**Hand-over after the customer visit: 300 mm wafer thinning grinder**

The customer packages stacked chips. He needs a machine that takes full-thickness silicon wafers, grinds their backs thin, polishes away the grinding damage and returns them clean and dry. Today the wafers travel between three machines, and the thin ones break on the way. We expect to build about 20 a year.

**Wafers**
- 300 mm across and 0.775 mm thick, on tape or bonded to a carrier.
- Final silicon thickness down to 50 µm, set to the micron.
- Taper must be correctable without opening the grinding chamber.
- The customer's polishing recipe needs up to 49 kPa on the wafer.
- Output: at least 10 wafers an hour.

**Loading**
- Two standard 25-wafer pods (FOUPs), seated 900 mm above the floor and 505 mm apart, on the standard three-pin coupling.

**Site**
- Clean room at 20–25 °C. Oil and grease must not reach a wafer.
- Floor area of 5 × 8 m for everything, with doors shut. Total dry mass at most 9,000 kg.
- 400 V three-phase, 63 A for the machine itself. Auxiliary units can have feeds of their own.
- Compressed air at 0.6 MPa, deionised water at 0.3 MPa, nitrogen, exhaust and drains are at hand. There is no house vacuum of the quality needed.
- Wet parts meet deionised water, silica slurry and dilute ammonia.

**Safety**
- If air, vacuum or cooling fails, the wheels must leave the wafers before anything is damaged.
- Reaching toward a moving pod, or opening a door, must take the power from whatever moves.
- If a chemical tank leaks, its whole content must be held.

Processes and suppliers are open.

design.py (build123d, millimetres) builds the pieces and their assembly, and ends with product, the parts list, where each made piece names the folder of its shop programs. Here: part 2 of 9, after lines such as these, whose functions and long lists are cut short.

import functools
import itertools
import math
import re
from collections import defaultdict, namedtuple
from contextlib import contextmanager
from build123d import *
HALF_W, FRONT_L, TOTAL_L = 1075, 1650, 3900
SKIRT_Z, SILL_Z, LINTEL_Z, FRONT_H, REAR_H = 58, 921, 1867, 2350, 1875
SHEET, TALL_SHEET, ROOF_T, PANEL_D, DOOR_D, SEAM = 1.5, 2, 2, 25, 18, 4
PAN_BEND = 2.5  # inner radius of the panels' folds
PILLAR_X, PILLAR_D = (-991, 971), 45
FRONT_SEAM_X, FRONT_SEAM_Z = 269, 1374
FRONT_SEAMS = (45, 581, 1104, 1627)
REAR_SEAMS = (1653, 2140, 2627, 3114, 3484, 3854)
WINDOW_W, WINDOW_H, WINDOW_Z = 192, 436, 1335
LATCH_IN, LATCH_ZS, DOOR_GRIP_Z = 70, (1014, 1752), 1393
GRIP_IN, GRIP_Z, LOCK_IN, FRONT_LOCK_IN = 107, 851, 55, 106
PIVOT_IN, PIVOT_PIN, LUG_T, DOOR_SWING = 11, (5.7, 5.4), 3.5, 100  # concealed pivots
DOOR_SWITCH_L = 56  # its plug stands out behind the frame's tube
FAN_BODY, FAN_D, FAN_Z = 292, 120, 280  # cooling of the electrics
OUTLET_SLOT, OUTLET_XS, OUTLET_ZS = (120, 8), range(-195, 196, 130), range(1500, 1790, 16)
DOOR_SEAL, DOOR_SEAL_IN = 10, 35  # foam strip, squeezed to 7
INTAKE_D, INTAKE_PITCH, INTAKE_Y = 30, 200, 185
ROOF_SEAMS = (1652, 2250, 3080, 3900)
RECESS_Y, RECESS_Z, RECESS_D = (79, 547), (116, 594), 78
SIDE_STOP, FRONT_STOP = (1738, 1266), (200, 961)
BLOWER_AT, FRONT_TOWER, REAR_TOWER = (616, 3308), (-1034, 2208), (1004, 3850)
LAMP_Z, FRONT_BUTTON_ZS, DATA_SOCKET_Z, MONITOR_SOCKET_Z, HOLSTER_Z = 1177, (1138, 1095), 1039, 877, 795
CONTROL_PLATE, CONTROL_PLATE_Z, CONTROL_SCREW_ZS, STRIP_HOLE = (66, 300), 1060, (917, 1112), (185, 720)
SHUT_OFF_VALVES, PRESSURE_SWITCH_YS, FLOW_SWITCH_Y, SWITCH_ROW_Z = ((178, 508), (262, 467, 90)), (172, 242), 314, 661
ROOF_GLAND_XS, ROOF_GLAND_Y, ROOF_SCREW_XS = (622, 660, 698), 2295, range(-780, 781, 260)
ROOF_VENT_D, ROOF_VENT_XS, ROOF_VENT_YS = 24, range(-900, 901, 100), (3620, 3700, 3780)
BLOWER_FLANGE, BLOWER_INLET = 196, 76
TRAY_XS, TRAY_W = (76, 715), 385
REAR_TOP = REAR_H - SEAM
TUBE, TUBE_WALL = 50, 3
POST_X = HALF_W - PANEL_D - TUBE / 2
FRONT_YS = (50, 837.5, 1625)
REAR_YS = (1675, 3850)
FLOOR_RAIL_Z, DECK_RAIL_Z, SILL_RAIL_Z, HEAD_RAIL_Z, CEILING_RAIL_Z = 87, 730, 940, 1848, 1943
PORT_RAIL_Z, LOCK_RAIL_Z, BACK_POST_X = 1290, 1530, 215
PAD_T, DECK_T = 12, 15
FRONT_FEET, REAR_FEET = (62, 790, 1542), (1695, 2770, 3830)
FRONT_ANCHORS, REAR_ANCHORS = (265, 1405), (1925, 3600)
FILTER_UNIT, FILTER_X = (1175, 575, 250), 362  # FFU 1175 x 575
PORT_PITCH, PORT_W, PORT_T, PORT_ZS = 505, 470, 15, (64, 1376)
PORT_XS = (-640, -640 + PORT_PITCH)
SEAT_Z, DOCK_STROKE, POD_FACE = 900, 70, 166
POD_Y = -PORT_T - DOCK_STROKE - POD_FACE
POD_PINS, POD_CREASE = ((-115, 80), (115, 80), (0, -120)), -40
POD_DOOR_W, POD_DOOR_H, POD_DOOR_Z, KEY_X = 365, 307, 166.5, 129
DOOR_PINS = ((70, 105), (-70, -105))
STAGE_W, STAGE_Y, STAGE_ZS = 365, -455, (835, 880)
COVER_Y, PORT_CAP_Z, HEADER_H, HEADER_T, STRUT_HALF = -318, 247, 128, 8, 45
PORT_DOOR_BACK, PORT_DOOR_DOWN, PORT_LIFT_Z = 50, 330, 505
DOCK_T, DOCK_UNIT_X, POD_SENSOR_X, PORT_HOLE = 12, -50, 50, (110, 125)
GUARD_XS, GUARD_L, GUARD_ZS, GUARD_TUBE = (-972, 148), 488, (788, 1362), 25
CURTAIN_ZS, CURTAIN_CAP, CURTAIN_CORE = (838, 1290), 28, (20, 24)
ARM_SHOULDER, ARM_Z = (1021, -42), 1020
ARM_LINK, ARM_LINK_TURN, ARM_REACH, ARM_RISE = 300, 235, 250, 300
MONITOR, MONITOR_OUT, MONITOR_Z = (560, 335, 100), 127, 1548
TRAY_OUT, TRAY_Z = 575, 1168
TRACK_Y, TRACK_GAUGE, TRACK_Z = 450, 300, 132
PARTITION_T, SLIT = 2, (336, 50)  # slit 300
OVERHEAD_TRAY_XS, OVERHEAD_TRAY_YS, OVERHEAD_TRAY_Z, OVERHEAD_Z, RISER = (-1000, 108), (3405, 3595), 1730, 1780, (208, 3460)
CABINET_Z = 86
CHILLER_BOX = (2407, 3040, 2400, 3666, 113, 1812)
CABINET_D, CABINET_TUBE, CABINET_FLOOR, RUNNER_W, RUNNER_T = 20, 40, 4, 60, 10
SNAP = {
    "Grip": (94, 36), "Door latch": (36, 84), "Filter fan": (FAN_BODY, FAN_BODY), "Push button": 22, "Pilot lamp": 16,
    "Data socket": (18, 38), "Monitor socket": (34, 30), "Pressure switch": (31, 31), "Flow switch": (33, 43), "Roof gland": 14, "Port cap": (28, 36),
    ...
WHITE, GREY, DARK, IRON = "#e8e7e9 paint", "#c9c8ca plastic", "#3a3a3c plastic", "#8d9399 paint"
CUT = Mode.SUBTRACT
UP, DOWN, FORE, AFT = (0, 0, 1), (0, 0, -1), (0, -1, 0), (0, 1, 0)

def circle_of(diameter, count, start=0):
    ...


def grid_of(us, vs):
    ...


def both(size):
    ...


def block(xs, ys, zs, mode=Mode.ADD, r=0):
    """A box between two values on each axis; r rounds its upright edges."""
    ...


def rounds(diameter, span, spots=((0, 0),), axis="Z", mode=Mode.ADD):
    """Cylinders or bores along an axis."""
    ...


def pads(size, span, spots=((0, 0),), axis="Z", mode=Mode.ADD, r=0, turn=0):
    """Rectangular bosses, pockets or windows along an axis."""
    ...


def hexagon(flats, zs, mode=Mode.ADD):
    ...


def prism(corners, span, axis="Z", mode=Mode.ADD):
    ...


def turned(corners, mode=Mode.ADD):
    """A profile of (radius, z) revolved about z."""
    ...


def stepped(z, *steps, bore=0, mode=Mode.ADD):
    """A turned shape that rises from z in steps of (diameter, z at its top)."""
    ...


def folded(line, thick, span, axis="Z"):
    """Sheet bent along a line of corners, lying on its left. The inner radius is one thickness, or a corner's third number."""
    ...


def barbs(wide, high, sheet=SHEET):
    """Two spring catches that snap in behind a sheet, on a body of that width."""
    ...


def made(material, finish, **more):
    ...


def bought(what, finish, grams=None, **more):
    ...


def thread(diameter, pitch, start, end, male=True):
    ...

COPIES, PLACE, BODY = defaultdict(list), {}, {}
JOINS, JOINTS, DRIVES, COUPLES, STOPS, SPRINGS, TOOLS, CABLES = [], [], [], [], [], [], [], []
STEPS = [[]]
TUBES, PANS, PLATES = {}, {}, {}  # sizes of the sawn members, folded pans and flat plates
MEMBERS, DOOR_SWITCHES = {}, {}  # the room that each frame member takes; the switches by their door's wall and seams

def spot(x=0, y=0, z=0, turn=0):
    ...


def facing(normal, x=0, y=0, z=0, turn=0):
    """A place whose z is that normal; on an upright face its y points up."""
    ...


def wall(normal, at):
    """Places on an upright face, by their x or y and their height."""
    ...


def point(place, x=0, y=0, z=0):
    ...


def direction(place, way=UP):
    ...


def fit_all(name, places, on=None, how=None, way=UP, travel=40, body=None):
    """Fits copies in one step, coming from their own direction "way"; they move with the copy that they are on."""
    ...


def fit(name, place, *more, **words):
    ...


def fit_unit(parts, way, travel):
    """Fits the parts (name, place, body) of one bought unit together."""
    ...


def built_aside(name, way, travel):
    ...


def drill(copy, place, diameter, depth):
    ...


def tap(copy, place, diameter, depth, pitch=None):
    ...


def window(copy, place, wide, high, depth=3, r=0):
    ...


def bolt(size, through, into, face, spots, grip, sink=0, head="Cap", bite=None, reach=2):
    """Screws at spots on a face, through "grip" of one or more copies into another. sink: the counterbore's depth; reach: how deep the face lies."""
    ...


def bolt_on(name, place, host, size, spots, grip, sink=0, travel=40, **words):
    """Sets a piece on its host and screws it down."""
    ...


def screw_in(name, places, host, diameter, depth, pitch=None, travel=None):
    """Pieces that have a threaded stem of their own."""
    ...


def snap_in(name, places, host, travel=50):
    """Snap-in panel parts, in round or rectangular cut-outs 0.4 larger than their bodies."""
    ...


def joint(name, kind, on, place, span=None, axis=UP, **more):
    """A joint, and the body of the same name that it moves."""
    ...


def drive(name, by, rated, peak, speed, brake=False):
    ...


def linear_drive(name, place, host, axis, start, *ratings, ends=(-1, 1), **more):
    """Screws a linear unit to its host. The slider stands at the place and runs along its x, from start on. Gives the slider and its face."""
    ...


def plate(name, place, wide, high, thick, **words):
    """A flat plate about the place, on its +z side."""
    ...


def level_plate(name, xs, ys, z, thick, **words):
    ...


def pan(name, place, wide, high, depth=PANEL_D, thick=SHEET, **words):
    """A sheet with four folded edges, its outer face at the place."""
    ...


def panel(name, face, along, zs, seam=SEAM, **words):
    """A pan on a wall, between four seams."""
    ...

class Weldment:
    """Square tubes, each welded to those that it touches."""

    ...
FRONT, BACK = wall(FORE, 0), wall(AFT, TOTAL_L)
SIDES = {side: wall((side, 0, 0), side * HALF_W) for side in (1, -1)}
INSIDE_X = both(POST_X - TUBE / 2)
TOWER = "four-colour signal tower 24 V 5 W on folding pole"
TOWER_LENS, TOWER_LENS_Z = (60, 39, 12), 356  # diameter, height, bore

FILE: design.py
@bought("panel nut M22 x 1.5", "black plastic", 4, threads=thread(22, 1.5, 0, 7, male=False))
def make_panel_nut():
    with BuildPart() as part:
        stepped(0, (30, 7), bore=22)
    return part.part


def panel_knob(bezel, body, proud, sheet=SHEET):
    """A round snap-in button, lamp or dial."""
    with BuildPart() as part:
        stepped(-16, (body, 0), (bezel, proud))
        rounds(bezel - 6, (proud - 1, proud), mode=CUT)
        barbs(body, 3, sheet)
    return part.part


def panel_box(bezel, body, proud, rim=4, deep=16):
    """A rectangular snap-in screen, meter or socket."""
    with BuildPart() as part:
        pads(bezel, (0, proud), r=2)
        pads(body, (-deep, 0))
        pads((bezel[0] - 2 * rim, bezel[1] - 2 * rim), (proud - 1, proud), mode=CUT)
        barbs(body[0], body[1] / 2)
    return part.part


@bought("snap-in push button 22 mm 24 V", "black plastic", 25)
def make_push_button():
    return panel_knob(27, SNAP["Push button"], 6)


@bought("snap-in pilot lamp 16 mm 24 V 0.5 W", "#d0181c plastic", 10)
def make_pilot_lamp():
    return panel_knob(20, SNAP["Pilot lamp"], 8)


@bought("snap-in twin USB socket", DARK, 20)
def make_data_socket():
    return panel_box((24, 44), SNAP["Data socket"], 3)


@bought("snap-in monitor connector 24 V", "black plastic", 25)
def make_monitor_socket():
    body = SNAP["Monitor socket"]
    with BuildPart() as part:
        pads((42, 38), (0, 3), r=2)
        pads(body, (-16, 0))
        barbs(body[0], 14, 3)
        pads((26, 22), (-10, 3), mode=CUT)
    return part.part


@bought("scanner holster with M6 stud", GREY, 60, threads=thread(6, 1, 0, -8))
def make_holster():
    with BuildPart() as part:
        prism([(-25, -37, 8), (25, -37, 8), (20, 37, 17), (-20, 37, 17)], (0, 22))
        prism([(-18, -37), (18, -37), (13, 29, 11), (-13, 29, 11)], (10, 22), mode=CUT)
        rounds(6, (-8, 0))
    return part.part


@bought("snap-in digital pressure switch 24 V", "#d9d8da plastic", 45)
def make_pressure_switch():
    return panel_box((38, 38), SNAP["Pressure switch"], 10)


@bought("snap-in digital flow switch 24 V", "#626264 plastic", 60)
def make_flow_switch():
    return panel_box((40, 50), SNAP["Flow switch"], 8, 7)


@bought("snap-in tube gland 14 mm", DARK, 8)
def make_roof_gland():
    body = SNAP["Roof gland"]
    with BuildPart() as part:
        stepped(-12, (body, 0), (19, 3), (12, 20), (20, 28), bore=6)
        barbs(body, 2, ROOF_T)
    return part.part


def bulkhead(stem, flats, nose, long, bore):
    with BuildPart() as part:
        stepped(-15, (stem, 0), (nose, long))
        hexagon(flats, (0, 12))
        rounds(bore, (-15, long), mode=CUT)
    return part.part


@bought("PFA bulkhead tube stub 1/2 inch", "white plastic", 30, material="PFA", threads=thread(16, 1, 0, -15))
def make_tube_stub():
    return bulkhead(16, 24, 19, 62, 6)


@bought("bulkhead tube union 3/8 inch", "stainless steel", 70, material="stainless steel 316", threads=thread(16, 1, 0, -15))
def make_tube_union():
    return bulkhead(16, 26, 21, 34, 9)


@bought("PFA bulkhead union 3/4 inch", GREY, 60, material="PFA", threads=thread(22, 1, 0, -15))
def make_water_union():
    return bulkhead(22, 29, 27, 58, 12)


@bought("PP bulkhead exhaust stub 38 mm", "#9a9a9c plastic", 40, material="PP", threads=thread(36, 1, 0, -15))
def make_exhaust_stub():
    return bulkhead(36, 44, 38, 52, 28)


@bought("PP bulkhead drain union 1 inch", "#9a9a9c plastic", 80, material="PP", threads=thread(36, 1, 0, -15))
def make_drain_union():
    return bulkhead(36, 46, 43, 60, 22)


@bought("panel ball valve 3/8 inch with lever", "stainless steel", 180, material="stainless steel 316", threads=thread(22, 1, 0, -15))
def make_shut_off_valve():
    with BuildPart() as part:
        stepped(-15, (22, 0), (38, 6), (18, 26))
        prism([(-6, 14, 4), (6, 14, 4), (4, -44, 3), (-4, -44, 3)], (26, 38))
    return part.part


# Services in the utility recess: piece, thread, places (y, z)
SERVICES = [
    ("Tube stub", 16, [(338 + 58 * k, 420) for k in range(4)] + [(376 + 54 * k, 266) for k in range(3)]),
    ("Tube union", 16, [(338 + 58 * k, 333) for k in range(4)] + [(180, 368), (435, 140), (496, 140)]),
    ("Water union", 22, [(260, 377), (350, 186), (354, 134)]),
    ("Exhaust stub", 36, [(128 + 80 * k, 277) for k in range(3)]),
    ("Drain union", 36, [(140 + 80 * k, 153) for k in range(3)]),
]


@bought(TOWER, GREY, 160)
def make_tower_foot():
    with BuildPart() as part:
        stepped(0, (68, 6), (28, 30))
        rounds(58, both(15), [(0, 46)], "X")
    return part.part


@bought(TOWER, "#dedddf plastic", 380)
def make_tower_pole():
    diameter, high, rod = TOWER_LENS
    buzzer = TOWER_LENS_Z + 4 * high
    with BuildPart() as part:
        rounds(44, both(11), axis="X")
        stepped(0, (20, 280), (diameter, TOWER_LENS_Z), (rod, buzzer), (diameter, buzzer + 52))
    return part.part


def lens(diameter, high, bore=0, ribs=1):
    with BuildPart() as part:
        turned([(bore / 2, 0), (diameter / 2, 0, 1), (diameter / 2, high, 1), (bore / 2, high)])
        for z in (high * k / ribs for k in range(1, ribs)):
            turned([(diameter / 2 - 0.8, z), (diameter / 2, z - 1), (diameter / 2, z + 1)], CUT)
    return part.part


@bought(TOWER, "#1018d8 plastic", 50)
def make_tower_blue():
    return lens(*TOWER_LENS)


@bought(TOWER, "#10c818 plastic", 50)
def make_tower_green():
    return lens(*TOWER_LENS)


@bought(TOWER, "#dcd010 plastic", 50)
def make_tower_yellow():
    return lens(*TOWER_LENS)


@bought(TOWER, "#d01014 plastic", 50)
def make_tower_red():
    return lens(*TOWER_LENS)


@bought("centrifugal exhaust blower 400 V 200 W", "#77777a paint", 7500, material="aluminium A380")
def make_blower():
    with BuildPart() as part:
        turned([(0, 0), (BLOWER_FLANGE / 2, 0), (BLOWER_FLANGE / 2, 4), (44, 4), (44, 40), (97, 40, 12), (97, 100, 6), (88, 100), (88, 112), (43, 112), (43, 198), (46, 198), (46, 226, 5), (0, 226)])
        rounds(60, (-150, 0), [(-30, 74)], "X")
        rounds(108, (-118, -106), [(-30, 74)], "X")
        rounds(BLOWER_INLET, (0, 90), mode=CUT)
        rounds(50, (-150, 0), [(-30, 74)], "X", CUT)
    return part.part


@bought("snap-in filter fan 230 V 70 W, 550 m3/h", GREY, 3100, material="ABS V0")
def make_filter_fan():
    with BuildPart() as part:
        pads((323, 323), (0, 12), r=6)
        pads((FAN_BODY, FAN_BODY), (-40, 0))
        rounds(270, (-FAN_D, -40))
        barbs(FAN_BODY, 60)
        rounds(256, (-FAN_D, 6), mode=CUT)
        pads((276, 9), (6, 12), grid_of((0,), range(-132, 133, 12)), mode=CUT)
        rounds(92, (-FAN_D, -50))
        for turn in (45, 135):
            pads((262, 10), (-FAN_D, 8 - FAN_D), turn=turn)
        for turn in range(0, 360, 72):
            with Locations(Rot(0, 0, turn) * Pos(78, 0, -80) * Rot(30, 0, 0)):
                Box(80, 60, 2)
    return part.part


@bought("fan filter unit 1175 x 575, ULPA, 230 V 180 W", "aluminium", 24000)
def make_fan_filter_unit():
    wide, deep, high = FILTER_UNIT
    with BuildPart() as part:
        pads((wide, deep), (0, 5))
        pads((wide - 50, deep - 50), (5, high))
        stepped(high - 30, (320, high), bore=120, mode=CUT)
    return part.part


@made("steel DC01", WHITE)
def make_intake_panel():
    with BuildPart() as part:
        wide, high, thick = PLATES["Intake panel"]
        pads((wide, high), (0, thick))
        pads((160, 20), (0, thick), grid_of(range(-900, 901, 200), range(-80, 161, 40)), mode=CUT, r=4)  # air for the filter units
    return part.part


def pivots(face, along, zs, hand):
    """Places of a door's two pivot lugs, each under one of its flanges; hand is the side of the door, seen from outside."""
    wide = abs(along[1] - along[0]) - SEAM
    return [face(sum(along) / 2, z - 0.05) * Pos(hand * (wide / 2 - PIVOT_IN), 0, -PIVOT_IN) * Rot(-90, 0, 0) for z in (zs[0] + SEAM / 2, zs[1] - SEAM / 2 - SHEET)]


# Doors: piece, wall, seams, heights, side of the pivot
REAR_DOOR_ZS = (SILL_Z, REAR_TOP)
FRONT_DOORS = [(name, SIDES[1], FRONT_SEAMS[k : k + 2], (SILL_Z, LINTEL_Z), hand) for k, (name, hand) in enumerate((("Single window door", -1), ("Left window door", -1), ("Right window door", 1)))]
REAR_DOORS = [(name, SIDES[1], REAR_SEAMS[k : k + 2], REAR_DOOR_ZS, hand) for k, (name, hand) in enumerate((("Stop door", -1), ("Plain door", 1), ("Middle door", 1), ("Narrow plain door", -1), ("Narrow latched door", 1)))]
REAR_DOORS += [("Middle door", SIDES[-1], REAR_SEAMS[2:4], REAR_DOOR_ZS, 1), ("Electrics door", BACK, (BACK_POST_X, PILLAR_X[1]), (SKIRT_Z + 12, REAR_TOP), 1)]


def weld_fittings(frame, doors, sole, feet, anchors):
    """Pivot lugs, anchor blocks, and the two sole bars with their feet. Gives the blocks."""
    for _, *door in doors:
        for place in pivots(*door):
            fit("Pivot lug", place, frame.near(place), "weld", way=FORE, travel=20)
    under, bars, blocks = FLOOR_RAIL_Z - TUBE / 2 - PAD_T, {}, []
    for x in (POST_X, -POST_X):
        bars[x] = level_plate(sole, (x - 20, x + 20), (feet[0] - 35, feet[-1] + 35), under, PAD_T, on=frame.near(spot(x, feet[1], under)), how="weld", way=DOWN, travel=20)
    for y in anchors:
        blocks.append(plate("Anchor block", facing((1, 0, 0), POST_X + 4, y, under - 15), 90, 30, 20, on=bars[POST_X], how="weld", travel=30))
    for x, bar in bars.items():
        screw_in("Levelling foot", [facing(DOWN, x, y, under) for y in feet], bar, 20, PAD_T, 2.5)
    return blocks


def anchor(blocks):
    for block_ in blocks:
        x, y, _ = point(PLACE[block_], z=20)
        bracket = fit("Floor bracket", spot(x, y), way=(1, 0, 0))
        bolt(8, bracket, block_, PLACE[block_] * Pos(0, 0, 25), grid_of(both(30), (0,)), 5, bite=20)


def front_frame():
    frame, half = Weldment(), TUBE / 2
    first, middle, last = FRONT_YS
    top, bottom, length = FRONT_H - ROOF_T - half, FLOOR_RAIL_Z - half, (first + half, last - half)
    for side in (1, -1):
        x, out = side * POST_X, (side, 0, 0)
        for y in (first, last):
            frame.member("Front corner post", x, y, (bottom, top + half))
        for z in (FLOOR_RAIL_Z, DECK_RAIL_Z, CEILING_RAIL_Z, top):
            frame.member("Side rail", x, length, z, out)
    for z in (SILL_RAIL_Z, HEAD_RAIL_Z):
        frame.member("Side rail", POST_X, length, z, (1, 0, 0))
    frame.member("Door post", POST_X, FRONT_SEAMS[1], (SILL_RAIL_Z + half, HEAD_RAIL_Z - half), (1, 0, 0))
    rails = grid_of((first, TRACK_Y - 200, TRACK_Y + 200, last), (FLOOR_RAIL_Z,)) + grid_of((middle, last), (DECK_RAIL_Z,))
    for y, z in rails + grid_of((first,), (PORT_RAIL_Z, LOCK_RAIL_Z)) + grid_of(FRONT_YS, (CEILING_RAIL_Z,)):
        frame.member("Cross rail", INSIDE_X, y, z)
    for y in FRONT_YS:
        frame.member("Cross rail", INSIDE_X, y, top)
    frame.member("Front post", FRONT_SEAM_X, first, (FLOOR_RAIL_Z + half, PORT_RAIL_Z - half), FORE)
    frame.member("Front deck rail", (FRONT_SEAM_X + half, INSIDE_X[1]), first, DECK_RAIL_Z)
    rail = frame.member("Partition rail", FRONT_SEAM_X, (first + half, middle - half), DECK_RAIL_Z)
    xs, ys, zs = (INSIDE_X[0], FRONT_SEAM_X - half), (first + half, middle - half - PARTITION_T), (FLOOR_RAIL_Z + half, CEILING_RAIL_Z + half - 8)
    partitions = [plate("Cross partition", facing(FORE, sum(xs) / 2, middle - half, sum(zs) / 2), xs[1] - xs[0], zs[1] - zs[0], PARTITION_T, on=frame.near(spot(0, middle, DECK_RAIL_Z)), how="weld"),
                  plate("Long partition", facing((-1, 0, 0), xs[1], sum(ys) / 2, sum(zs) / 2), ys[1] - ys[0], zs[1] - zs[0], PARTITION_T, on=rail, how="weld")]
    ceilings = []
    for ys, turn in (((first, middle), 0), ((middle, last), 180)):
        place = spot(0, sum(ys) / 2, CEILING_RAIL_Z + half - 8, turn)
        ceilings.append(plate("Ceiling plate", place, 2 * INSIDE_X[1], ys[1] - ys[0] - TUBE, 3))
        JOINS.extend([ceilings[-1], frame.near(spot(0, y, CEILING_RAIL_Z)), "weld"] for y in ys)
    for x in TRAY_XS:
        tray = pan("Leak tray", facing(DOWN, x, (first + last) / 2, 5), TRAY_W, last - first + 36, bottom - 5, travel=4)
        JOINS.extend([tray, frame.near(spot(x, y, bottom)), "weld"] for y in (first, last))
    front_trays(frame)
    z, pillars = (FRONT_H + SKIRT_Z + SEAM / 2) / 2, []
    for side, name in ((1, "Right pillar"), (-1, "Left pillar")):
        pillars.append(fit(name, spot(side * HALF_W, 0, z), frame.near(spot(side * POST_X, first, z)), "weld", way=FORE))
        place = facing((side, 0, 0), side * (HALF_W - PANEL_D), FRONT_L - 10, z)
        plate("Edge bar", place, 20, 2 * (FRONT_H - z), PANEL_D, on=frame.near(place), how="weld")
    blocks = weld_fittings(frame, FRONT_DOORS, "Front sole bar", FRONT_FEET, FRONT_ANCHORS)
    return frame, partitions, ceilings, pillars, blocks


def rear_frame():
    frame, half = Weldment(), TUBE / 2
    first, last = REAR_YS
    for side in (1, -1):
        x, out = side * POST_X, (side, 0, 0)
        for y in REAR_YS:
            frame.member("Rear corner post", x, y, (FLOOR_RAIL_Z - half, HEAD_RAIL_Z + half))
        for z in (FLOOR_RAIL_Z, DECK_RAIL_Z, SILL_RAIL_Z, HEAD_RAIL_Z):
            frame.member("Long sill", x, (first + half, last - half), z, out)
        for y in REAR_SEAMS[2:4]:
            frame.member("Door post", x, y, (SILL_RAIL_Z + half, HEAD_RAIL_Z - half), out)
    for y in REAR_YS:
        frame.member("Cross rail", INSIDE_X, y, FLOOR_RAIL_Z)
    for y in (first, *ROOF_SEAMS[1:3], last):
        frame.member("Cross rail", INSIDE_X, y, HEAD_RAIL_Z)
    frame.member("Back post", BACK_POST_X, last, (FLOOR_RAIL_Z + half, HEAD_RAIL_Z - half), AFT)
    tray = fit("Overhead tray", spot(), frame.near(spot(0, last, HEAD_RAIL_Z)), "weld", way=DOWN)
    JOINS.append([tray, frame.near(spot(-POST_X, REAR_SEAMS[4], OVERHEAD_TRAY_Z)), "weld"])
    z = (REAR_H + SKIRT_Z) / 2
    for side, flip in ((1, Rot(180, 0, 0)), (-1, Rot(0, 0, 180))):
        fit("Rear pillar", spot(side * HALF_W, TOTAL_L, z) * flip, frame.near(spot(side * POST_X, last, z)), "weld", way=FORE)
    return frame, weld_fittings(frame, REAR_DOORS, "Rear sole bar", REAR_FEET, REAR_ANCHORS)


def lock_on(frame, cover, places):
    """Screw latches that draw a lift-off panel against the frame."""
    for place in places:
        drill(cover, place, 16.5, TALL_SHEET)
        tap(frame.near(place), place * Pos(0, 0, -PANEL_D), 6, TUBE_WALL)
    fit_all("Panel lock", places, cover)


def lift_off(frame, name, face, along, zs, rails):
    """A lift-off panel. One that spans two rails is of thicker sheet, and if it is narrow it has its latches on its middle line."""
    tall = len(rails) > 1
    spots = (sum(along) / 2,) if tall and along[1] - along[0] < 750 else (along[0] + LOCK_IN, along[1] - LOCK_IN)
    lock_on(frame, panel(name, face, along, zs, thick=TALL_SHEET if tall else SHEET), [face(u, z) for u, z in grid_of(spots, rails)])


def stop_button(host, place):
    drill(host, place, 22.5, SHEET)
    fit_unit([(name, place, BODY[host]) for name in ("Stop guard", "Stop button")], direction(place), 40)
    fit("Panel nut", place * Pos(0, 0, -SHEET) * Rot(180, 0, 0), host)


def door_switches(frame, doors):
    """They go in while the frame is open, ahead of the safety chain. The rear ones sit overhead, where their plugs clear basin and hood."""
    for _, face, along, _, hand in doors:
        place = face(sum(along) / 2, 0) * Pos(-hand * ((along[1] - along[0]) / 2 - LATCH_IN), SILL_RAIL_Z if doors is FRONT_DOORS else HEAD_RAIL_Z, -PANEL_D)
        drill(frame.near(place), place * Pos(0, 0, -TUBE) * Rot(180, 0, 0), 14, TUBE_WALL)
        (DOOR_SWITCHES[face, along],) = screw_in("Door switch", [place], frame.near(place), 12, TUBE_WALL, 1, DOOR_SWITCH_L + 10)


def hang_door(name, face, along, zs, hand):
    axis = f"{name.lower()} {len(COPIES[name]) + 1}"
    middle = face(sum(along) / 2, 0)
    free = -hand * ((along[1] - along[0]) / 2 - LATCH_IN)
    with built_aside(axis, direction(middle), 80):
        door = panel(name, face, along, zs, depth=DOOR_D, body=axis)
        if "window" in name:
            window(door, middle * Pos(0, WINDOW_Z), WINDOW_W, WINDOW_H, r=2)
            plate("Window pane", middle * Pos(0, WINDOW_Z, -SHEET - 4), WINDOW_W + 30, WINDOW_H + 30, 4, on=door, how="glue", way=DOWN)
        if not re.search("[Pp]lain|Left", name):
            snap_in("Door latch", [middle * spot(free, z, 0, turn) for z, turn in zip(LATCH_ZS, (180, 0))], door)
        if re.search("[Pp]lain|window", name):
            snap_in("Grip", [middle * spot(free, DOOR_GRIP_Z, 0, 90)], door)
        if name == "Stop door":
            stop_button(door, face(*SIDE_STOP))
        if name == "Electrics door":  # the drives lose 1.4 kW, which warms the fan's air by 8 K
            snap_in("Filter fan", [middle * Pos(0, FAN_Z)], door, FAN_D + 10)
            for x, z in grid_of(OUTLET_XS, OUTLET_ZS):
                window(door, middle * Pos(x, z), *OUTLET_SLOT, r=3)
    STEPS[-1][-1] = {"put": ["@" + axis], "path": [[0, 0, PIVOT_PIN[1] + 0.5], direction(middle, (0, 0, FAN_D + 10))]}
    lugs = pivots(face, along, zs, hand)
    for lug in lugs:
        drill(door, lug * Pos(0, 0, 2), 6, 2)
    window(door, lugs[1] * facing(FORE, hand * PIVOT_IN, PAN_BEND + SHEET - PIVOT_IN, -LUG_T), 2 * SHEET + 1, 2 * LUG_T, DOOR_D)
    joint(axis, "hinge", "frame", lugs[0], [0, DOOR_SWING], (0, 0, hand), holds_by="hand", lifts_off=name != "Electrics door")  # the isolator's shaft keeps that one on
    STOPS.append({"joint": axis, "at": 0, "between": [door, DOOR_SWITCHES[face, along]]})


def lower_panel(name, face, along):
    cover = panel(name, face, along, (SKIRT_Z, SILL_Z))
    snap_in("Grip", [face(y, GRIP_Z) for y in (along[0] + GRIP_IN, along[1] - GRIP_IN)], cover)
    return cover, [face(y, DECK_RAIL_Z) for y in (along[0] + LOCK_IN, along[1] - LOCK_IN)]


def utility_panel(frame):
    face, back = SIDES[1], wall((1, 0, 0), HALF_W - RECESS_D)
    (y0, y1), (z0, z1) = RECESS_Y, RECESS_Z
    middle = face((y0 + y1) / 2, (z0 + z1) / 2)
    with built_aside("utility panel", (1, 0, 0), 120):
        cover, locks = lower_panel("Utility panel", face, FRONT_SEAMS[:2])
        window(cover, middle, y1 - y0, z1 - z0)
        recess = pan("Utility recess", middle * Pos(0, 0, -RECESS_D - 3) * Rot(0, 180, 0), y1 - y0 + 6, z1 - z0 + 6, RECESS_D + 3 - SHEET, 3, on=cover, how="weld")
        STEPS[-1].insert(1, STEPS[-1].pop())
        for name, stem, spots in SERVICES:
            screw_in(name, [back(*yz) for yz in spots], recess, stem, 6, 1)
        screw_in("Shut off valve", [back(*at) for at in SHUT_OFF_VALVES], recess, 22, 6, 1)
        snap_in("Pressure switch", [face(y, SWITCH_ROW_Z) for y in PRESSURE_SWITCH_YS], cover)
        snap_in("Flow switch", [face(FLOW_SWITCH_Y, SWITCH_ROW_Z)], cover)
    lock_on(frame, cover, locks)


def signal_tower(host, foot, hand, roof=None):
    x, y, z = point(foot, hand * 26, 0, 46)
    lamps = [("Tower " + name, spot(x, y, z + TOWER_LENS_Z + TOWER_LENS[1] * k), "frame") for k, name in enumerate(("blue", "green", "yellow", "red"))]
    base, *_ = fit_unit([("Tower foot", foot, "frame"), ("Tower pole", spot(x, y, z), "frame"), *lamps], direction(foot), 40)
    bolt(4, [base, roof] if roof else base, host, foot * Pos(0, 0, 6), [(-hand * 22, v) for v in both(14)], 6 + ROOF_T * bool(roof))


def front_skin(frame, pillars):
    a, b, _, d = FRONT_SEAMS
    top = FRONT_H + SEAM / 2
    for y, z in grid_of(((a + b) / 2, *[(b + d) / 2 + side for side in both((b - a) / 2 - DOOR_SEAL_IN)]), (SILL_Z + SEAM, LINTEL_Z - SEAM)):
        place = SIDES[1](y, z) * Pos(0, 0, -PANEL_D)
        fit("Short door seal", place, frame.near(place), "glue")
    for door in FRONT_DOORS:
        hang_door(*door)
    utility_panel(frame)
    lock_on(frame, *lower_panel("Long lower panel", SIDES[1], (b, d)))
    for name, along in (("Short", (a, b)), ("Long", (b, d))):
        lift_off(frame, name + " upper panel", SIDES[1], along, (LINTEL_Z, top), (CEILING_RAIL_Z,))
    for along in ((a, (a + d) / 2), ((a + d) / 2, d)):
        lift_off(frame, "Long left panel", SIDES[-1], along, (SKIRT_Z, top), (DECK_RAIL_Z, CEILING_RAIL_Z))
    left, right = (PILLAR_X[0], FRONT_SEAM_X), (FRONT_SEAM_X, PILLAR_X[1])
    for name, along, zs, z in (("Front left panel", left, (FRONT_SEAM_Z + 2, top), LOCK_RAIL_Z), ("Front right panel", right, (FRONT_SEAM_Z, top), LOCK_RAIL_Z), ("Front lower panel", right, (SKIRT_Z, FRONT_SEAM_Z), PORT_RAIL_Z)):
        lock_on(frame, panel(name, FRONT, along, zs), [FRONT(x, z) for x in (along[0] + FRONT_LOCK_IN, along[1] - FRONT_LOCK_IN)])
    for name, ys in (("Fore intake roof", (PANEL_D + 1, FRONT_YS[1])), ("Aft intake roof", (FRONT_YS[1], FRONT_L))):
        roof = level_plate(name, both(HALF_W - PANEL_D - 1), ys, FRONT_H - ROOF_T, ROOF_T)
        for x, y in grid_of(range(-900, 901, INTAKE_PITCH), range(INTAKE_Y, FRONT_L, INTAKE_PITCH)):
            if ys[0] < y < ys[1]:
                drill(roof, spot(x, y, FRONT_H), INTAKE_D, ROOF_T)
        frame.bolt(5, roof, spot(z=FRONT_H), grid_of(both(800), (ys[0] + 14, ys[1] - 14)), ROOF_T, head="Button")
    place = facing(AFT, 0, FRONT_L, (FRONT_H + REAR_H) / 2)
    intake = plate("Intake panel", place, 2 * HALF_W, FRONT_H - REAR_H, SHEET)
    frame.bolt(5, intake, facing(AFT, 0, FRONT_L + SHEET), grid_of(both(950), (CEILING_RAIL_Z, FRONT_H - 27)), SHEET, head="Button")
    signal_tower(pillars[1], FRONT(*FRONT_TOWER), -1)
    snap_in("Monitor socket", [FRONT(ARM_SHOULDER[0], MONITOR_SOCKET_Z)], pillars[0])
    screw_in("Holster", [FRONT(ARM_SHOULDER[0] + 10, HOLSTER_Z)], pillars[0], 6, 3)


def control_strip(frame):
    """The narrow panel beside the ports. A plate on it carries lamp, buttons, socket and emergency stop."""
    (x, z), (wide, high) = FRONT_STOP, CONTROL_PLATE
    along, middle = (PORT_XS[1] + PORT_PITCH / 2 + STRUT_HALF, FRONT_SEAM_X), FRONT(x + 2, CONTROL_PLATE_Z)
    strip = panel("Control strip", FRONT, along, (SKIRT_Z, FRONT_SEAM_Z + 2), on=frame.near(FRONT(FRONT_SEAM_X, z)), how="weld")
    window(strip, middle, wide - 24, high - 24, r=3)
    drill(strip, FRONT(*STRIP_HOLE), 5, SHEET)
    cover = plate("Control plate", middle, wide, high, SHEET)
    face = wall(FORE, -SHEET)
    bolt(4, cover, strip, face(x + 2, 0), grid_of(both(wide / 2 - 6), CONTROL_SCREW_ZS), SHEET, head="Button")
    snap_in("Pilot lamp", [face(x, LAMP_Z)], cover)
    snap_in("Push button", [face(x, height) for height in FRONT_BUTTON_ZS], cover)
    snap_in("Data socket", [face(x, DATA_SOCKET_Z)], cover)
    stop_button(cover, face(x + 2, z))


def rear_skin(frame):
    for door in REAR_DOORS:
        hang_door(*door)
    snap_in("Isolator handle", [BACK(ISOLATOR_X, DRIVE_ROW_Z)], "Electrics door-1")
    a, b, c, d, _, f = REAR_SEAMS
    tall = (SKIRT_Z, REAR_TOP)
    for name, along in (("Rear lower panel", (a, b)), ("Middle lower panel", (b, d)), ("End lower panel", (d, f))):
        lock_on(frame, *lower_panel(name, SIDES[1], along))
    lock_on(frame, *lower_panel("Rear lower panel", SIDES[-1], (c, d)))
    for name, along in (("Transfer bay panel", (a, c)), ("Column bay panel", (d, f))):
        lift_off(frame, name, SIDES[-1], along, tall, (DECK_RAIL_Z, HEAD_RAIL_Z - 10))
    lift_off(frame, "Back panel", BACK, (-PILLAR_X[1], BACK_POST_X), tall, (FLOOR_RAIL_Z + 10, HEAD_RAIL_Z - 10))
    across = ROOF_SCREW_XS
    rows = {"Transfer roof": grid_of(both(POST_X + 10), (1730, 2040)), "Process roof": grid_of(both(POST_X + 10), (2300, 2960)) + grid_of(across[1::2], (ROOF_SEAMS[2] - 13,)),
            "Spindle roof": grid_of(both(POST_X + 10), (3220, 3500, 3680)) + grid_of(across[::2], (ROOF_SEAMS[2] + 13,)) + grid_of(across, (REAR_YS[1] - 13,))}
    for (name, spots), ys in zip(rows.items(), zip(ROOF_SEAMS, ROOF_SEAMS[1:])):
        roof = level_plate(name, both(HALF_W), (ys[0], ys[1] - 1), REAR_H - ROOF_T, ROOF_T)
        frame.bolt(6, roof, spot(z=REAR_H), spots, ROOF_T, head="Thumb", bite=8)
    snap_in("Roof gland", [spot(x, ROOF_GLAND_Y, REAR_H) for x in ROOF_GLAND_XS], "Process roof-1")
    for x, y in grid_of(ROOF_VENT_XS, ROOF_VENT_YS):
        drill(roof, spot(x, y, REAR_H), ROOF_VENT_D, ROOF_T)
    drill(roof, spot(*BLOWER_AT, REAR_H), BLOWER_INLET, ROOF_T)
    bolt_on("Blower", spot(*BLOWER_AT, REAR_H), roof, 4, circle_of(BLOWER_FLANGE - 16, 4, 45), 4, head="Button", bite=4)
    signal_tower(frame.near(spot(0, REAR_YS[1], HEAD_RAIL_Z)), spot(*REAR_TOWER, REAR_H), 1, roof)


def filter_units(ceilings):
    wide, deep, _ = FILTER_UNIT
    for ceiling in ceilings:
        place = PLACE[ceiling] * Pos(-FILTER_X, 0, 3)
        window(ceiling, place, wide - 60, deep - 60, r=5)
        bolt_on("Fan filter unit", place, ceiling, 5, grid_of(both(wide / 2 - 12), (0,)), 5, travel=450)


# ======== Operator's arm

ARM = "wall-mounted monitor arm with gas spring, friction pivots, inner harness and keyboard tray"


@bought(ARM, "#dcdbdd paint", 1100, material="aluminium A380")
def make_arm_mount():
    back = -ARM_SHOULDER[1]
    with BuildPart() as part:
        prism([(-49, back), (49, back), (46, back - 16, 6), (-46, back - 16, 6)], (-105, 178))
        for z, top, radius in ((1, 140, 14), (-57, -85, 24)):
            with BuildSketch(Plane.XY.offset(z)):
                with Locations((0, 4)):
                    Circle(36)
            with BuildSketch(Plane.XY.offset(top)):
                with Locations((0, back - 2 - radius)):
                    Circle(radius)
            loft()
        rounds(62, (-57, 1), mode=CUT)
        rounds(20, (-57, 1))
    return part.part

@bought(ARM, "#dcdbdd paint", 1200, material="aluminium A380")
def make_arm_extension():
    with BuildPart() as part:
        pads((ARM_LINK + 56, 56), (-66, 0), [(ARM_LINK / 2, 0)], r=27)
        prism([(-30, -70), (-30, -56), (40, -56, 100), (170, -44, 400), (ARM_LINK - 35, -66), (ARM_LINK - 35, -70)], both(30), "Y", CUT)
        rounds(20.1, (-66, 0), [(0, 0), (ARM_LINK, 0)], mode=CUT)
    return part.part


@bought(ARM, "#dcdbdd paint", 2600, material="aluminium A380")
def make_arm_lifter():
    reach, rise = ARM_REACH, ARM_RISE
    with BuildPart() as part:
        pads((64, 56), (0, 52), r=14)
        rounds(20, (-72, 0))
        prism([(5, 30, 10), (52, 8, 14), (reach - 22, rise - 24, 10), (reach - 22, rise + 26, 10), (reach - 62, rise + 26, 16)], both(25), "Y")
        prism([(55, 25), (88, 14, 8), (reach - 22, rise - 100, 8), (reach - 52, rise - 78)], both(19), "Y")
        rounds(54, (rise - 34, rise), [(reach, 0)])
        rounds(20, (rise, rise + 24), [(reach, 0)])
        rounds(14, both(28), [(34, 42), (reach - 48, rise + 8)], "Y")
        rounds(56, (rise, rise + 30), [(reach, 0)], mode=CUT)
        rounds(20, (rise, rise + 24), [(reach, 0)])
    return part.part


@bought(ARM, "#dcdbdd paint", 1900, material="aluminium A380")
def make_arm_head():
    screen, tray = MONITOR_Z - ARM_Z - ARM_RISE, TRAY_Z - ARM_Z - ARM_RISE
    with BuildPart() as part:
        rounds(52, (0, 55))
        block(both(22), (-90, 0), (32, 55))
        prism([(-MONITOR_OUT, screen + 65), (-MONITOR_OUT + 12, screen + 65), (-MONITOR_OUT + 12, screen - 70), (-72, 70, 20), (-138, tray + 12, 8), (-138, tray - 42, 10), (-185, tray - 42), (-185, tray + 12), (-MONITOR_OUT, 50)], both(62), "X")
        prism([(-60, -180), (60, -180), (45, -TRAY_OUT + 60, 10), (-45, -TRAY_OUT + 60, 10)], (tray - 42, tray - 22))
        block(both(55), (-300, -180), (tray - 22, tray - 6), r=12)
        pads((24, 70), (-190, -150), [(0, tray + 75)], "Y", CUT, r=10)
        rounds(20.1, (0, 26), mode=CUT)
    return part.part


@bought(ARM, "white plastic", 1300, material="ABS")
def make_keyboard_tray():
    with BuildPart() as part:
        block(both(232), (0, 205), (-22, -8), r=10)
        prism([(-8, -28, 5), (42, -28, 5), (42, 4, 10), (-8, 4, 10)], both(238), "X")
        prism([(-130, -22), (130, -22), (110, -50, 8), (-110, -50, 8)], (6, 60), "Y")
    return part.part


@bought("industrial touch monitor 24 inch 24 V 40 W, VESA 100", "#626163 paint", 7500)
def make_monitor():
    with BuildPart() as part:
        pads(MONITOR[:2], (0, MONITOR[2]), r=3)
    return part.part


def operator_arm(host):
    shoulder = spot(*ARM_SHOULDER, ARM_Z)
    link = shoulder * Rot(0, 0, ARM_LINK_TURN)
    elbow = spot(*point(link, ARM_LINK), 180)
    wrist = spot(*point(elbow, ARM_REACH, 0, ARM_RISE))
    x, y, _ = point(wrist)
    parts = [("Arm mount", shoulder, "frame"), ("Arm extension", link, "arm shoulder"), ("Arm lifter", elbow, "arm elbow"), ("Arm head", wrist, "arm wrist"), ("Keyboard tray", spot(x, y - TRAY_OUT, TRAY_Z), "arm wrist")]
    copies = fit_unit(parts, FORE, 60)
    bolt(6, copies[0], host, facing(FORE, ARM_SHOULDER[0], -16, ARM_Z), [(0, 162), (0, -96)], 16, sink=7)
    for k, span in enumerate(([0, 70], [0, 90], [-10, 45])):
        joint(parts[k + 1][2], "hinge", parts[k][2], parts[k + 1][1], span, holds_by=copies[k : k + 2])
    monitor = fit("Monitor", facing(FORE, x, y - MONITOR_OUT, MONITOR_Z), copies[3])
    bolt(4, copies[3], monitor, facing(AFT, x, y - MONITOR_OUT + 12, MONITOR_Z), grid_of(both(50), both(50)), 12, sink=4)  # VESA 100


# ======== Load ports, pods and light curtain

POD = "300 mm FOUP for 25 wafers"
KEY_UNIT = "nose-mounted rotary air actuator 90 degrees with FOUP latch key"
CURTAIN = "safety light curtain 24 V 5 W, 450 mm, with end brackets"


@made("aluminium 6061-T6", "#dedddf paint")
def make_port_plate():
    with BuildPart() as part:
        block(both(PORT_W / 2), (-PORT_T, 0), PORT_ZS)
        pads((POD_DOOR_W + 6, POD_DOOR_H + 6), (-PORT_T, 0), [(0, SEAT_Z + POD_DOOR_Z)], "Y", CUT, r=13)
    return part.part


@made("aluminium 6061-T6", "#f0eff1 paint")
def make_port_stage():
    with BuildPart() as part:
        prism([(-STAGE_W / 2, -PORT_T), (-STAGE_W / 2, STAGE_Y, 12), (STAGE_W / 2, STAGE_Y, 12), (STAGE_W / 2, -PORT_T)], STAGE_ZS)
        pads((200, 230), (STAGE_ZS[0] + 15, STAGE_ZS[1]), [(0, POD_Y + DOCK_STROKE / 2)], mode=CUT, r=12)
        pads((90, 130), STAGE_ZS, [(32, POD_Y + DOCK_STROKE / 2)], mode=CUT, r=12)  # for the lines of clamp and sensor
    return part.part


@made("aluminium 5052-H32", WHITE)
def make_port_cover():
    half, nose, shoulder, front = PORT_W / 2 + SHEET, 183, -160, COVER_Y
    with BuildPart() as part:
        right = [(nose, front, 25), (nose, shoulder), (half - 14, shoulder, 14), (half, -75), (half, -1)]
        folded([(-c[0], *c[1:]) for c in right[::-1]] + right, SHEET, (90, STAGE_ZS[0] - 1))
    return part.part


@bought("snap-in blanking cap 34 x 42", "#e8e7e9 plastic", 6)
def make_port_cap():
    return panel_box((34, 42), SNAP["Port cap"], 2, 2)


@made("aluminium 6061-T6", "aluminium")
def make_dock_plate():
    with BuildPart() as part:
        prism([(-150, 120, 10), (-150, -60, 30), (-70, -165, 20), (70, -165, 20), (150, -60, 30), (150, 120, 10)], (-DOCK_T, 0))
        rounds(8, (-DOCK_T, 0), POD_PINS, mode=CUT)
    return part.part


@made("stainless steel 303", "stainless steel")
def make_kinematic_pin():
    with BuildPart() as part:
        turned([(0, -10), (3.6, -10), (4.015, -9), (4.015, 0), (6, 0), (6, 13, 3), (0, 13)])  # load port pin, 12 across and 13 high
    return part.part


@made("stainless steel 303", "stainless steel")
def make_register_pin():
    with BuildPart() as part:
        turned([(0, -10), (2.6, -10), (3.015, -9), (3.015, 0), (4.5, 0), (4.5, 11, 3), (0, 11)])  # port door pin, 9 across and 11 proud
    return part.part


@made("aluminium 6061-T6", "#77777a paint")
def make_port_door():
    with BuildPart() as part:
        pads((POD_DOOR_W, POD_DOOR_H), (-PORT_T, 0), r=10)
        rounds(6, (-PORT_T, 0), DOOR_PINS, mode=CUT)
    return part.part


@bought(KEY_UNIT, "aluminium", 110, threads=thread(16, 1, 0, -10))
def make_key_actuator():
    with BuildPart() as part:
        stepped(-10, (16, 0), (26, 6), (30, 26))
        hexagon(27, (0, 6))
        rounds(5.1, (-10, 20), mode=CUT)
    return part.part


@bought(KEY_UNIT, "stainless steel", 10)
def make_latch_key():
    with BuildPart() as part:
        rounds(5, (-PORT_T - 6, 18))
        pads((4, 13), (-PORT_T - 10, -PORT_T - 6))
    return part.part


@bought("photoelectric sensor M8 24 V 0.5 W", "stainless steel", 12, threads=thread(8, 1, 0, -8))
def make_presence_sensor():
    with BuildPart() as part:
        stepped(-8, (8, 18))
        hexagon(10, (0, 4))
    return part.part


@made("aluminium 6061-T6", "aluminium")
def make_port_shelf():
    with BuildPart() as part:
        prism([(0, -30), (160, -30), (160, -18), (10, -18, 3), (10, 30), (0, 30)], both(30), "X")
    return part.part


@made("aluminium 6061-T6", "aluminium")
def make_port_door_arm():
    foot, top = PORT_LIFT_Z + 12, SEAT_Z + POD_DOOR_Z
    with BuildPart() as part:
        prism([(56, foot), (125, foot), (125, foot + 12), (74, foot + 12, 10), (74, top - 70, 20), (12, top - 70, 10), (12, top), (0, top), (0, top - 90), (56, top - 90, 10)], both(20), "X")
    return part.part


def pod_plan(half, back, mouth, zs, mode=Mode.ADD):
    """Flat sides that meet the round back in a crease."""
    with BuildSketch(Plane.XY.offset(zs[0])) as plan:
        with BuildLine():
            Polyline((half, POD_CREASE), (half, mouth), (-half, mouth), (-half, POD_CREASE))
            ThreePointArc((-half, POD_CREASE), (0, back), (half, POD_CREASE))
        make_face()
    extrude(plan.sketch, zs[1] - zs[0], dir=UP, mode=mode)


@bought(POD, "#d85a08 plastic", 3000, material="PC", prop=True)
def make_pod_shell():
    with BuildPart() as groove:
        prism([(-6.02, 0), (6.02, 0), (6.02, 13, 3), (-6.02, 13, 3)], both(15), "X")
    with BuildPart() as part:
        pod_plan(165, -160, 140, (3, 310))
        fillet(part.edges().group_by(Axis.Z)[-1].filter_by(lambda e: e.center().Y < 139), 8)
        pads((390, 326), (140, POD_FACE), [(0, POD_DOOR_Z)], "Y", r=16)
        pads((340, 314), (112, 140), [(0, 160)], "Y", r=12)
        block(both(80), (-164, -120), (3, 52), r=6)
        pod_plan(153, -154, 145, (22, 304), CUT)
        pads((POD_DOOR_W + 1, POD_DOOR_H + 1), (145, POD_FACE), [(0, POD_DOOR_Z)], "Y", CUT, r=10)
        pads((28, 2), (-20, 60), grid_of(both(140), range(43, 284, 10)), "Y")
        add([spot(x, y, 0, math.degrees(math.atan2(y, x))) * groove.part for x, y in POD_PINS], mode=CUT)
        pads((5.3, 14), (3, 9), mode=CUT)  # retaining slot
        rounds(16, (8.9, 15), mode=CUT)
    return part.part


@bought(POD, "#55555a plastic", 550, material="PC", prop=True)
def make_pod_door():
    with BuildPart() as part:
        pads((POD_DOOR_W, POD_DOOR_H), (145, POD_FACE), [(0, POD_DOOR_Z)], "Y", r=10)
        pads((POD_DOOR_W - 12, POD_DOOR_H - 12), (145, POD_FACE - 14), [(0, POD_DOOR_Z)], "Y", CUT, r=8)
        pads((230, 190), (145, POD_FACE - 3), [(0, POD_DOOR_Z)], "Y", CUT, r=8)
        rounds(9.5, (POD_FACE - 12, POD_FACE), [(x, POD_DOOR_Z + z) for x, z in DOOR_PINS], "Y", CUT)
        pads((5.3, 14), (POD_FACE - 5, POD_FACE), grid_of(both(KEY_X), (POD_DOOR_Z,)), "Y", CUT)
        rounds(16, (POD_FACE - 12, POD_FACE - 5), grid_of(both(KEY_X), (POD_DOOR_Z,)), "Y", CUT)
    return part.part


@bought(POD, "#55555a plastic", 150, material="PC", prop=True)
def make_pod_flange():
    with BuildPart() as part:
        pads((100, 100), (310, 324), r=10)
        pads((142, 142), (324, 332), r=14)
        rounds(34, (326, 332), mode=CUT)
    return part.part


@bought(POD, "#55555a plastic", 90, material="PC", prop=True)
def make_pod_handle():
    with BuildPart() as part:
        turned([(0, 0), (72, 0), (68, 24, 5), (54, 24), (50, 6), (0, 6)])
        pads((116, 24), (6, 30), r=8, turn=25)
    return part.part


@bought(CURTAIN, "#e0dc10 paint", 450, material="aluminium 6063-T6")
def make_curtain_bar():
    with BuildPart() as part:
        pads((36, 38), CURTAIN_ZS, r=7)
        pads(CURTAIN_CORE, CURTAIN_ZS, mode=CUT)
        pads((3, 14), (CURTAIN_ZS[0] + 10, CURTAIN_ZS[1] - 10), [(17.5, 0)], mode=CUT)
    return part.part


@bought(CURTAIN, "#6a6a6d plastic", 320)
def make_curtain_bracket():
    """Both end caps with their brackets, and the carrier of the optics between them."""
    with BuildPart() as part:
        pads(CURTAIN_CORE, CURTAIN_ZS)
        for z, way in zip(CURTAIN_ZS, both(1)):
            block(both(17), both(18), (z, z + 20 * way), r=7)
            block(both(12), (10, 35), (z + 8 * way, z + 20 * way))
            block(both(12), (31, 35), (z + 20 * way, z + 44 * way))
            rounds(14, sorted((z, z + CURTAIN_CAP * way)))
    return part.part


def port_struts(frame):
    """Three milled bars, the common datum of ports and guards."""
    struts, middles = [], [PORT_XS[0] + PORT_PITCH * (k - 0.5) for k in range(3)]
    edges = [(PILLAR_X[0] + 2, middles[0] + STRUT_HALF), (middles[1] - STRUT_HALF, middles[1] + STRUT_HALF), (middles[2] - STRUT_HALF, middles[2] + STRUT_HALF)]
    for name, xs, middle in zip(("Left port strut", "Middle port strut", "Middle port strut"), edges, middles):
        struts.append(plate(name, facing(FORE, sum(xs) / 2, PANEL_D, (SKIRT_Z + FRONT_SEAM_Z + 2) / 2), xs[1] - xs[0], FRONT_SEAM_Z - SKIRT_Z - 2, PANEL_D))
        frame.bolt(6, struts[-1], FRONT(middle, 0), [(0, FLOOR_RAIL_Z), (0, PORT_RAIL_Z)], PANEL_D, sink=7)
    return struts


def latch_key(axis, host, place):
    """A T key that an air actuator turns behind a slot of the pod."""
    tap(host, place, 16, PORT_T, 1)
    pair = fit_unit([("Key actuator", place, BODY[host]), ("Latch key", place, axis)], direction(place), 30)
    joint(axis, "hinge", BODY[host], place, [0, 90])
    drive(axis, pair, 0.9, 1.2, 180)


def load_port(number, struts):
    home, axis = spot(PORT_XS[number - 1]), f"port {number} "
    seat, middle = home * Pos(0, POD_Y, SEAT_Z), SEAT_Z + POD_DOOR_Z
    with built_aside(axis.strip(), FORE, 260):
        back = fit("Port plate", home)
        stage = fit("Port stage", home, way=FORE)
        bolt(8, back, stage, home * facing(AFT), grid_of(both(150), (sum(STAGE_ZS) / 2,)), PORT_T)
        header = plate("Port header", home * facing(FORE, 0, -PORT_T, PORT_ZS[1] - HEADER_H / 2), PORT_W, HEADER_H, HEADER_T)
        bolt(4, header, back, PLACE[header] * Pos(0, 0, HEADER_T), grid_of(both(PORT_W / 2 - 14), (-14,)), HEADER_T, sink=4)
        slider, _ = linear_drive("Dock unit", home * spot(DOCK_UNIT_X, POD_Y, STAGE_ZS[0] + 15, 90), stage, axis + "dock", 0, 100, 120, 70)
        with built_aside(axis + "seat", UP, 60):
            dock = fit("Dock plate", seat, slider)
            pins = fit_all("Kinematic pin", [seat * Pos(x, y) for x, y in POD_PINS], dock, "press", travel=15)
            latch_key(axis + "clamp", dock, seat * facing(DOWN, z=-DOCK_T))
            screw_in("Presence sensor", [seat * facing(DOWN, POD_SENSOR_X, 0, -DOCK_T)], dock, 8, DOCK_T, 1)
        bolt(5, dock, slider, seat, grid_of((DOCK_UNIT_X,), both(25)), DOCK_T, sink=6)
        drill(back, home * facing(AFT, PORT_HOLE[0], 0, PORT_HOLE[1]), 24, PORT_T)
        cover = fit("Port cover", home, way=FORE)
        for side in both(1):
            bolt(4, cover, back, home * facing((side, 0, 0), side * (PORT_W / 2 + SHEET), -PORT_T / 2), [(0, 150), (0, 730)], SHEET, head="Button")
        snap_in("Port cap", [home * facing(FORE, 0, COVER_Y, PORT_CAP_Z)], cover)
        slider, face = linear_drive("Port lift", home * facing(AFT, 0, 0, PORT_LIFT_Z, 90), back, axis + "lift", -PORT_DOOR_DOWN, 250, 600, 250, True, after={axis + "door": PORT_DOOR_BACK})
        shelf = fit("Port shelf", spot(*point(face)), slider, way=AFT)
        bolt(5, shelf, slider, face * Pos(0, 0, 10), grid_of((20,), both(18)), 10)
        slider, face = linear_drive("Port retreat", PLACE[shelf] * spot(0, 62, -18, 90), shelf, axis + "door", 0, 100, 120, 60)
        arm = fit("Port door arm", home, slider)
        bolt(5, arm, slider, face * Pos(0, 0, 12), grid_of((-6, 12), (0,)), 12)
        door = fit("Port door", home * facing(FORE, 0, -PORT_T, middle), arm, travel=30)
        bolt(6, arm, door, home * facing(AFT, 0, 12, middle), [(0, -15), (0, -45)], 12, bite=8)
        fit_all("Register pin", [PLACE[door] * Pos(x, z) for x, z in DOOR_PINS], door, "press", travel=15)
        for hand, x in zip(("left", "right"), both(KEY_X)):
            latch_key(f"{axis}{hand} key", door, home * facing(AFT, x, 0, middle))
    for strut, side in zip(struts[number - 1 :], both(1)):
        bolt(8, strut, back, home * facing(AFT, side * (PORT_W / 2 - 14), PANEL_D), [(0, 250), (0, 1200)], PANEL_D, sink=5, bite=10, reach=TUBE + 2)
    return seat, pins


def set_pod(seat, pins):
    body = BODY[pins[0]]
    handles = [("Pod handle", seat * facing((side, 0, 0), side * 165, 39, 165), body) for side in both(1)]
    shell, *_ = fit_unit([("Pod shell", seat, body), ("Pod door", seat, body), ("Pod flange", seat, body), *handles], UP, 14)
    JOINS.extend([shell, pin, "rests"] for pin in pins)


def port_guard(x, strut, hand):
    """A side guard with its half of the light curtain."""
    half, (low, high) = GUARD_TUBE / 2, GUARD_ZS
    middle = facing((1, 0, 0), x, -GUARD_L / 2, (low + high) / 2)
    opening = GUARD_L - 2 * GUARD_TUBE, high - low - 2 * GUARD_TUBE
    with built_aside(f"guard {hand}", FORE, 60):
        frame = Weldment(GUARD_TUBE)
        root = frame.member("Guard post", x, -half, GUARD_ZS)
        for z in (low + half, high - half):
            rail = frame.member("Guard rail", x, (GUARD_TUBE - GUARD_L, -GUARD_TUBE), z, FORE)
        tip = frame.member("Guard post", x, half - GUARD_L, GUARD_ZS, FORE)
        if hand == "left":
            plate("Left guard pane", middle * Pos(0, 0, -8), *opening, 4, on=rail, how="glue")
        else:
            sheet = plate("Guard sheet", middle * Pos(0, 0, 7), *opening, 2, on=rail, how="weld")
            window(sheet, middle * Pos(0, 0, 9), 250, 450, r=22)
            plate("Right guard pane", middle * Pos(0, 0, 3), 280, 480, 4, on=sheet, how="glue", way=DOWN)
    bolt(6, strut, root, facing(AFT, x, PANEL_D), [(0, low + 60), (0, high - 140)], PANEL_D, bite=5, reach=TUBE + 2)
    drill(strut, facing(FORE, x, 0, high - half), 8, PANEL_D)
    for tube, y in ((root, -GUARD_TUBE), (tip, -GUARD_L)):
        drill(tube, facing(FORE, x, y, high - half), 8, GUARD_TUBE)  # for the curtain's lead
    y = -GUARD_L - 35
    _, bracket = fit_unit([("Curtain bar", spot(x, y, 0, 0 if hand == "left" else 180), "frame"), ("Curtain bracket", spot(x, y), "frame")], FORE, 30)
    bolt(4, bracket, tip, facing(FORE, x, -GUARD_L - 4), [(0, CURTAIN_ZS[0] - 36), (0, CURTAIN_ZS[1] + 36)], 4)


# ======== Supply cabinets

HINGE = "weld-on barrel hinge 12 x 46 with 120 degree stop"
POLE_TOWER, ROOF_TOWER = "three-colour signal tower 24 V 3 W with buzzer, on folding pole", "three-colour signal tower 24 V 3 W, direct mount"
POLE_LENS, POLE_LENS_Z, ROOF_LENS, ROOF_LENS_Z = (42, 39), 282, (50, 32, 12), 104


def hinge_half(hand):
    with BuildPart() as part:
        zs = (0, 23) if hand > 0 else (-23, 0)
        rounds(12, zs, [(0, 6)], "Y")
        block((hand * 2, hand * 16), zs, (0, 2.5))
        rounds(6 if hand < 0 else 6.1, (0, 23.1), [(0, 6)], "Y", Mode.ADD if hand < 0 else CUT)
        if hand < 0:
            rounds(10, (23.1, 25), [(0, 6)], "Y")
            prism([(-12, 1), (-7, 1), (-7, 8), (-0.5, 13.9), (-2, 16.5), (-12, 7)], (-8, 12), "Y")
    return part.part


@bought(HINGE, WHITE, 25, material="mild steel S235")
def make_hinge_pin_half():
    return hinge_half(-1)


@bought(HINGE, WHITE, 20, material="mild steel S235")
def make_hinge_socket_half():
    return hinge_half(1)


@bought("levelling foot M12, 75 mm base with rubber pad", "stainless steel", 240, material="stainless steel 304", threads=thread(12, 1.75, 0, -9))
def make_cabinet_foot():
    high, base = CABINET_Z - RUNNER_T, 75
    with BuildPart() as part:
        turned([(0, -9), (6, -9), (6, high - 38), (11, high - 38), (base / 2 - 5, high - 9), (base / 2, high - 7), (base / 2, high), (0, high)])
        hexagon(18, (0, 8))
    return part.part


def castor(high, wheel, tread):
    with BuildPart() as part:
        stepped(-9, (12, 0), (52, 10))
        axle = (22, high - wheel / 2)
        prism([(-24, 10), (26, 10), (axle[0] + 12, axle[1] + 10, 8), (axle[0] - 14, axle[1] + 10, 8)], both(tread / 2 + 5), "Y")
        block((-30, 60), both(tread / 2 + 2), (14, high), CUT)
        rounds(wheel, both(tread / 2), [axle], "Y")
        rounds(12, both(tread / 2 + 8), [axle], "Y")
    return part.part


@bought("swivel castor 50 mm with M12 stem", "black plastic", 350, threads=thread(12, 1.75, 0, -9))
def make_small_castor():
    return castor(70, 52, 34)


@bought("swivel castor 75 mm with brake and M12 stem", GREY, 700, threads=thread(12, 1.75, 0, -9))
def make_chiller_castor():
    return castor(CHILLER_BOX[4] - RUNNER_T, 75, 40)


@made("mild steel S235", WHITE)
def make_ribbed_anchor():
    with BuildPart() as part:
        folded([(0, 122), (0, 0), (58, 0)], 4, both(45), "Y")
        pads((6.6, 36), (0, 4), grid_of(both(32), (98,)), "X", CUT, r=3.2)
        rounds(11, (0, 4), grid_of((38,), both(24)), mode=CUT)
    return part.part


@made("mild steel S235", WHITE)
def make_anchor_rib():
    with BuildPart() as part:
        prism([(4, 10), (10, 4), (46, 4), (46, 8), (8, 96), (4, 96)], both(2), "Y")
    return part.part
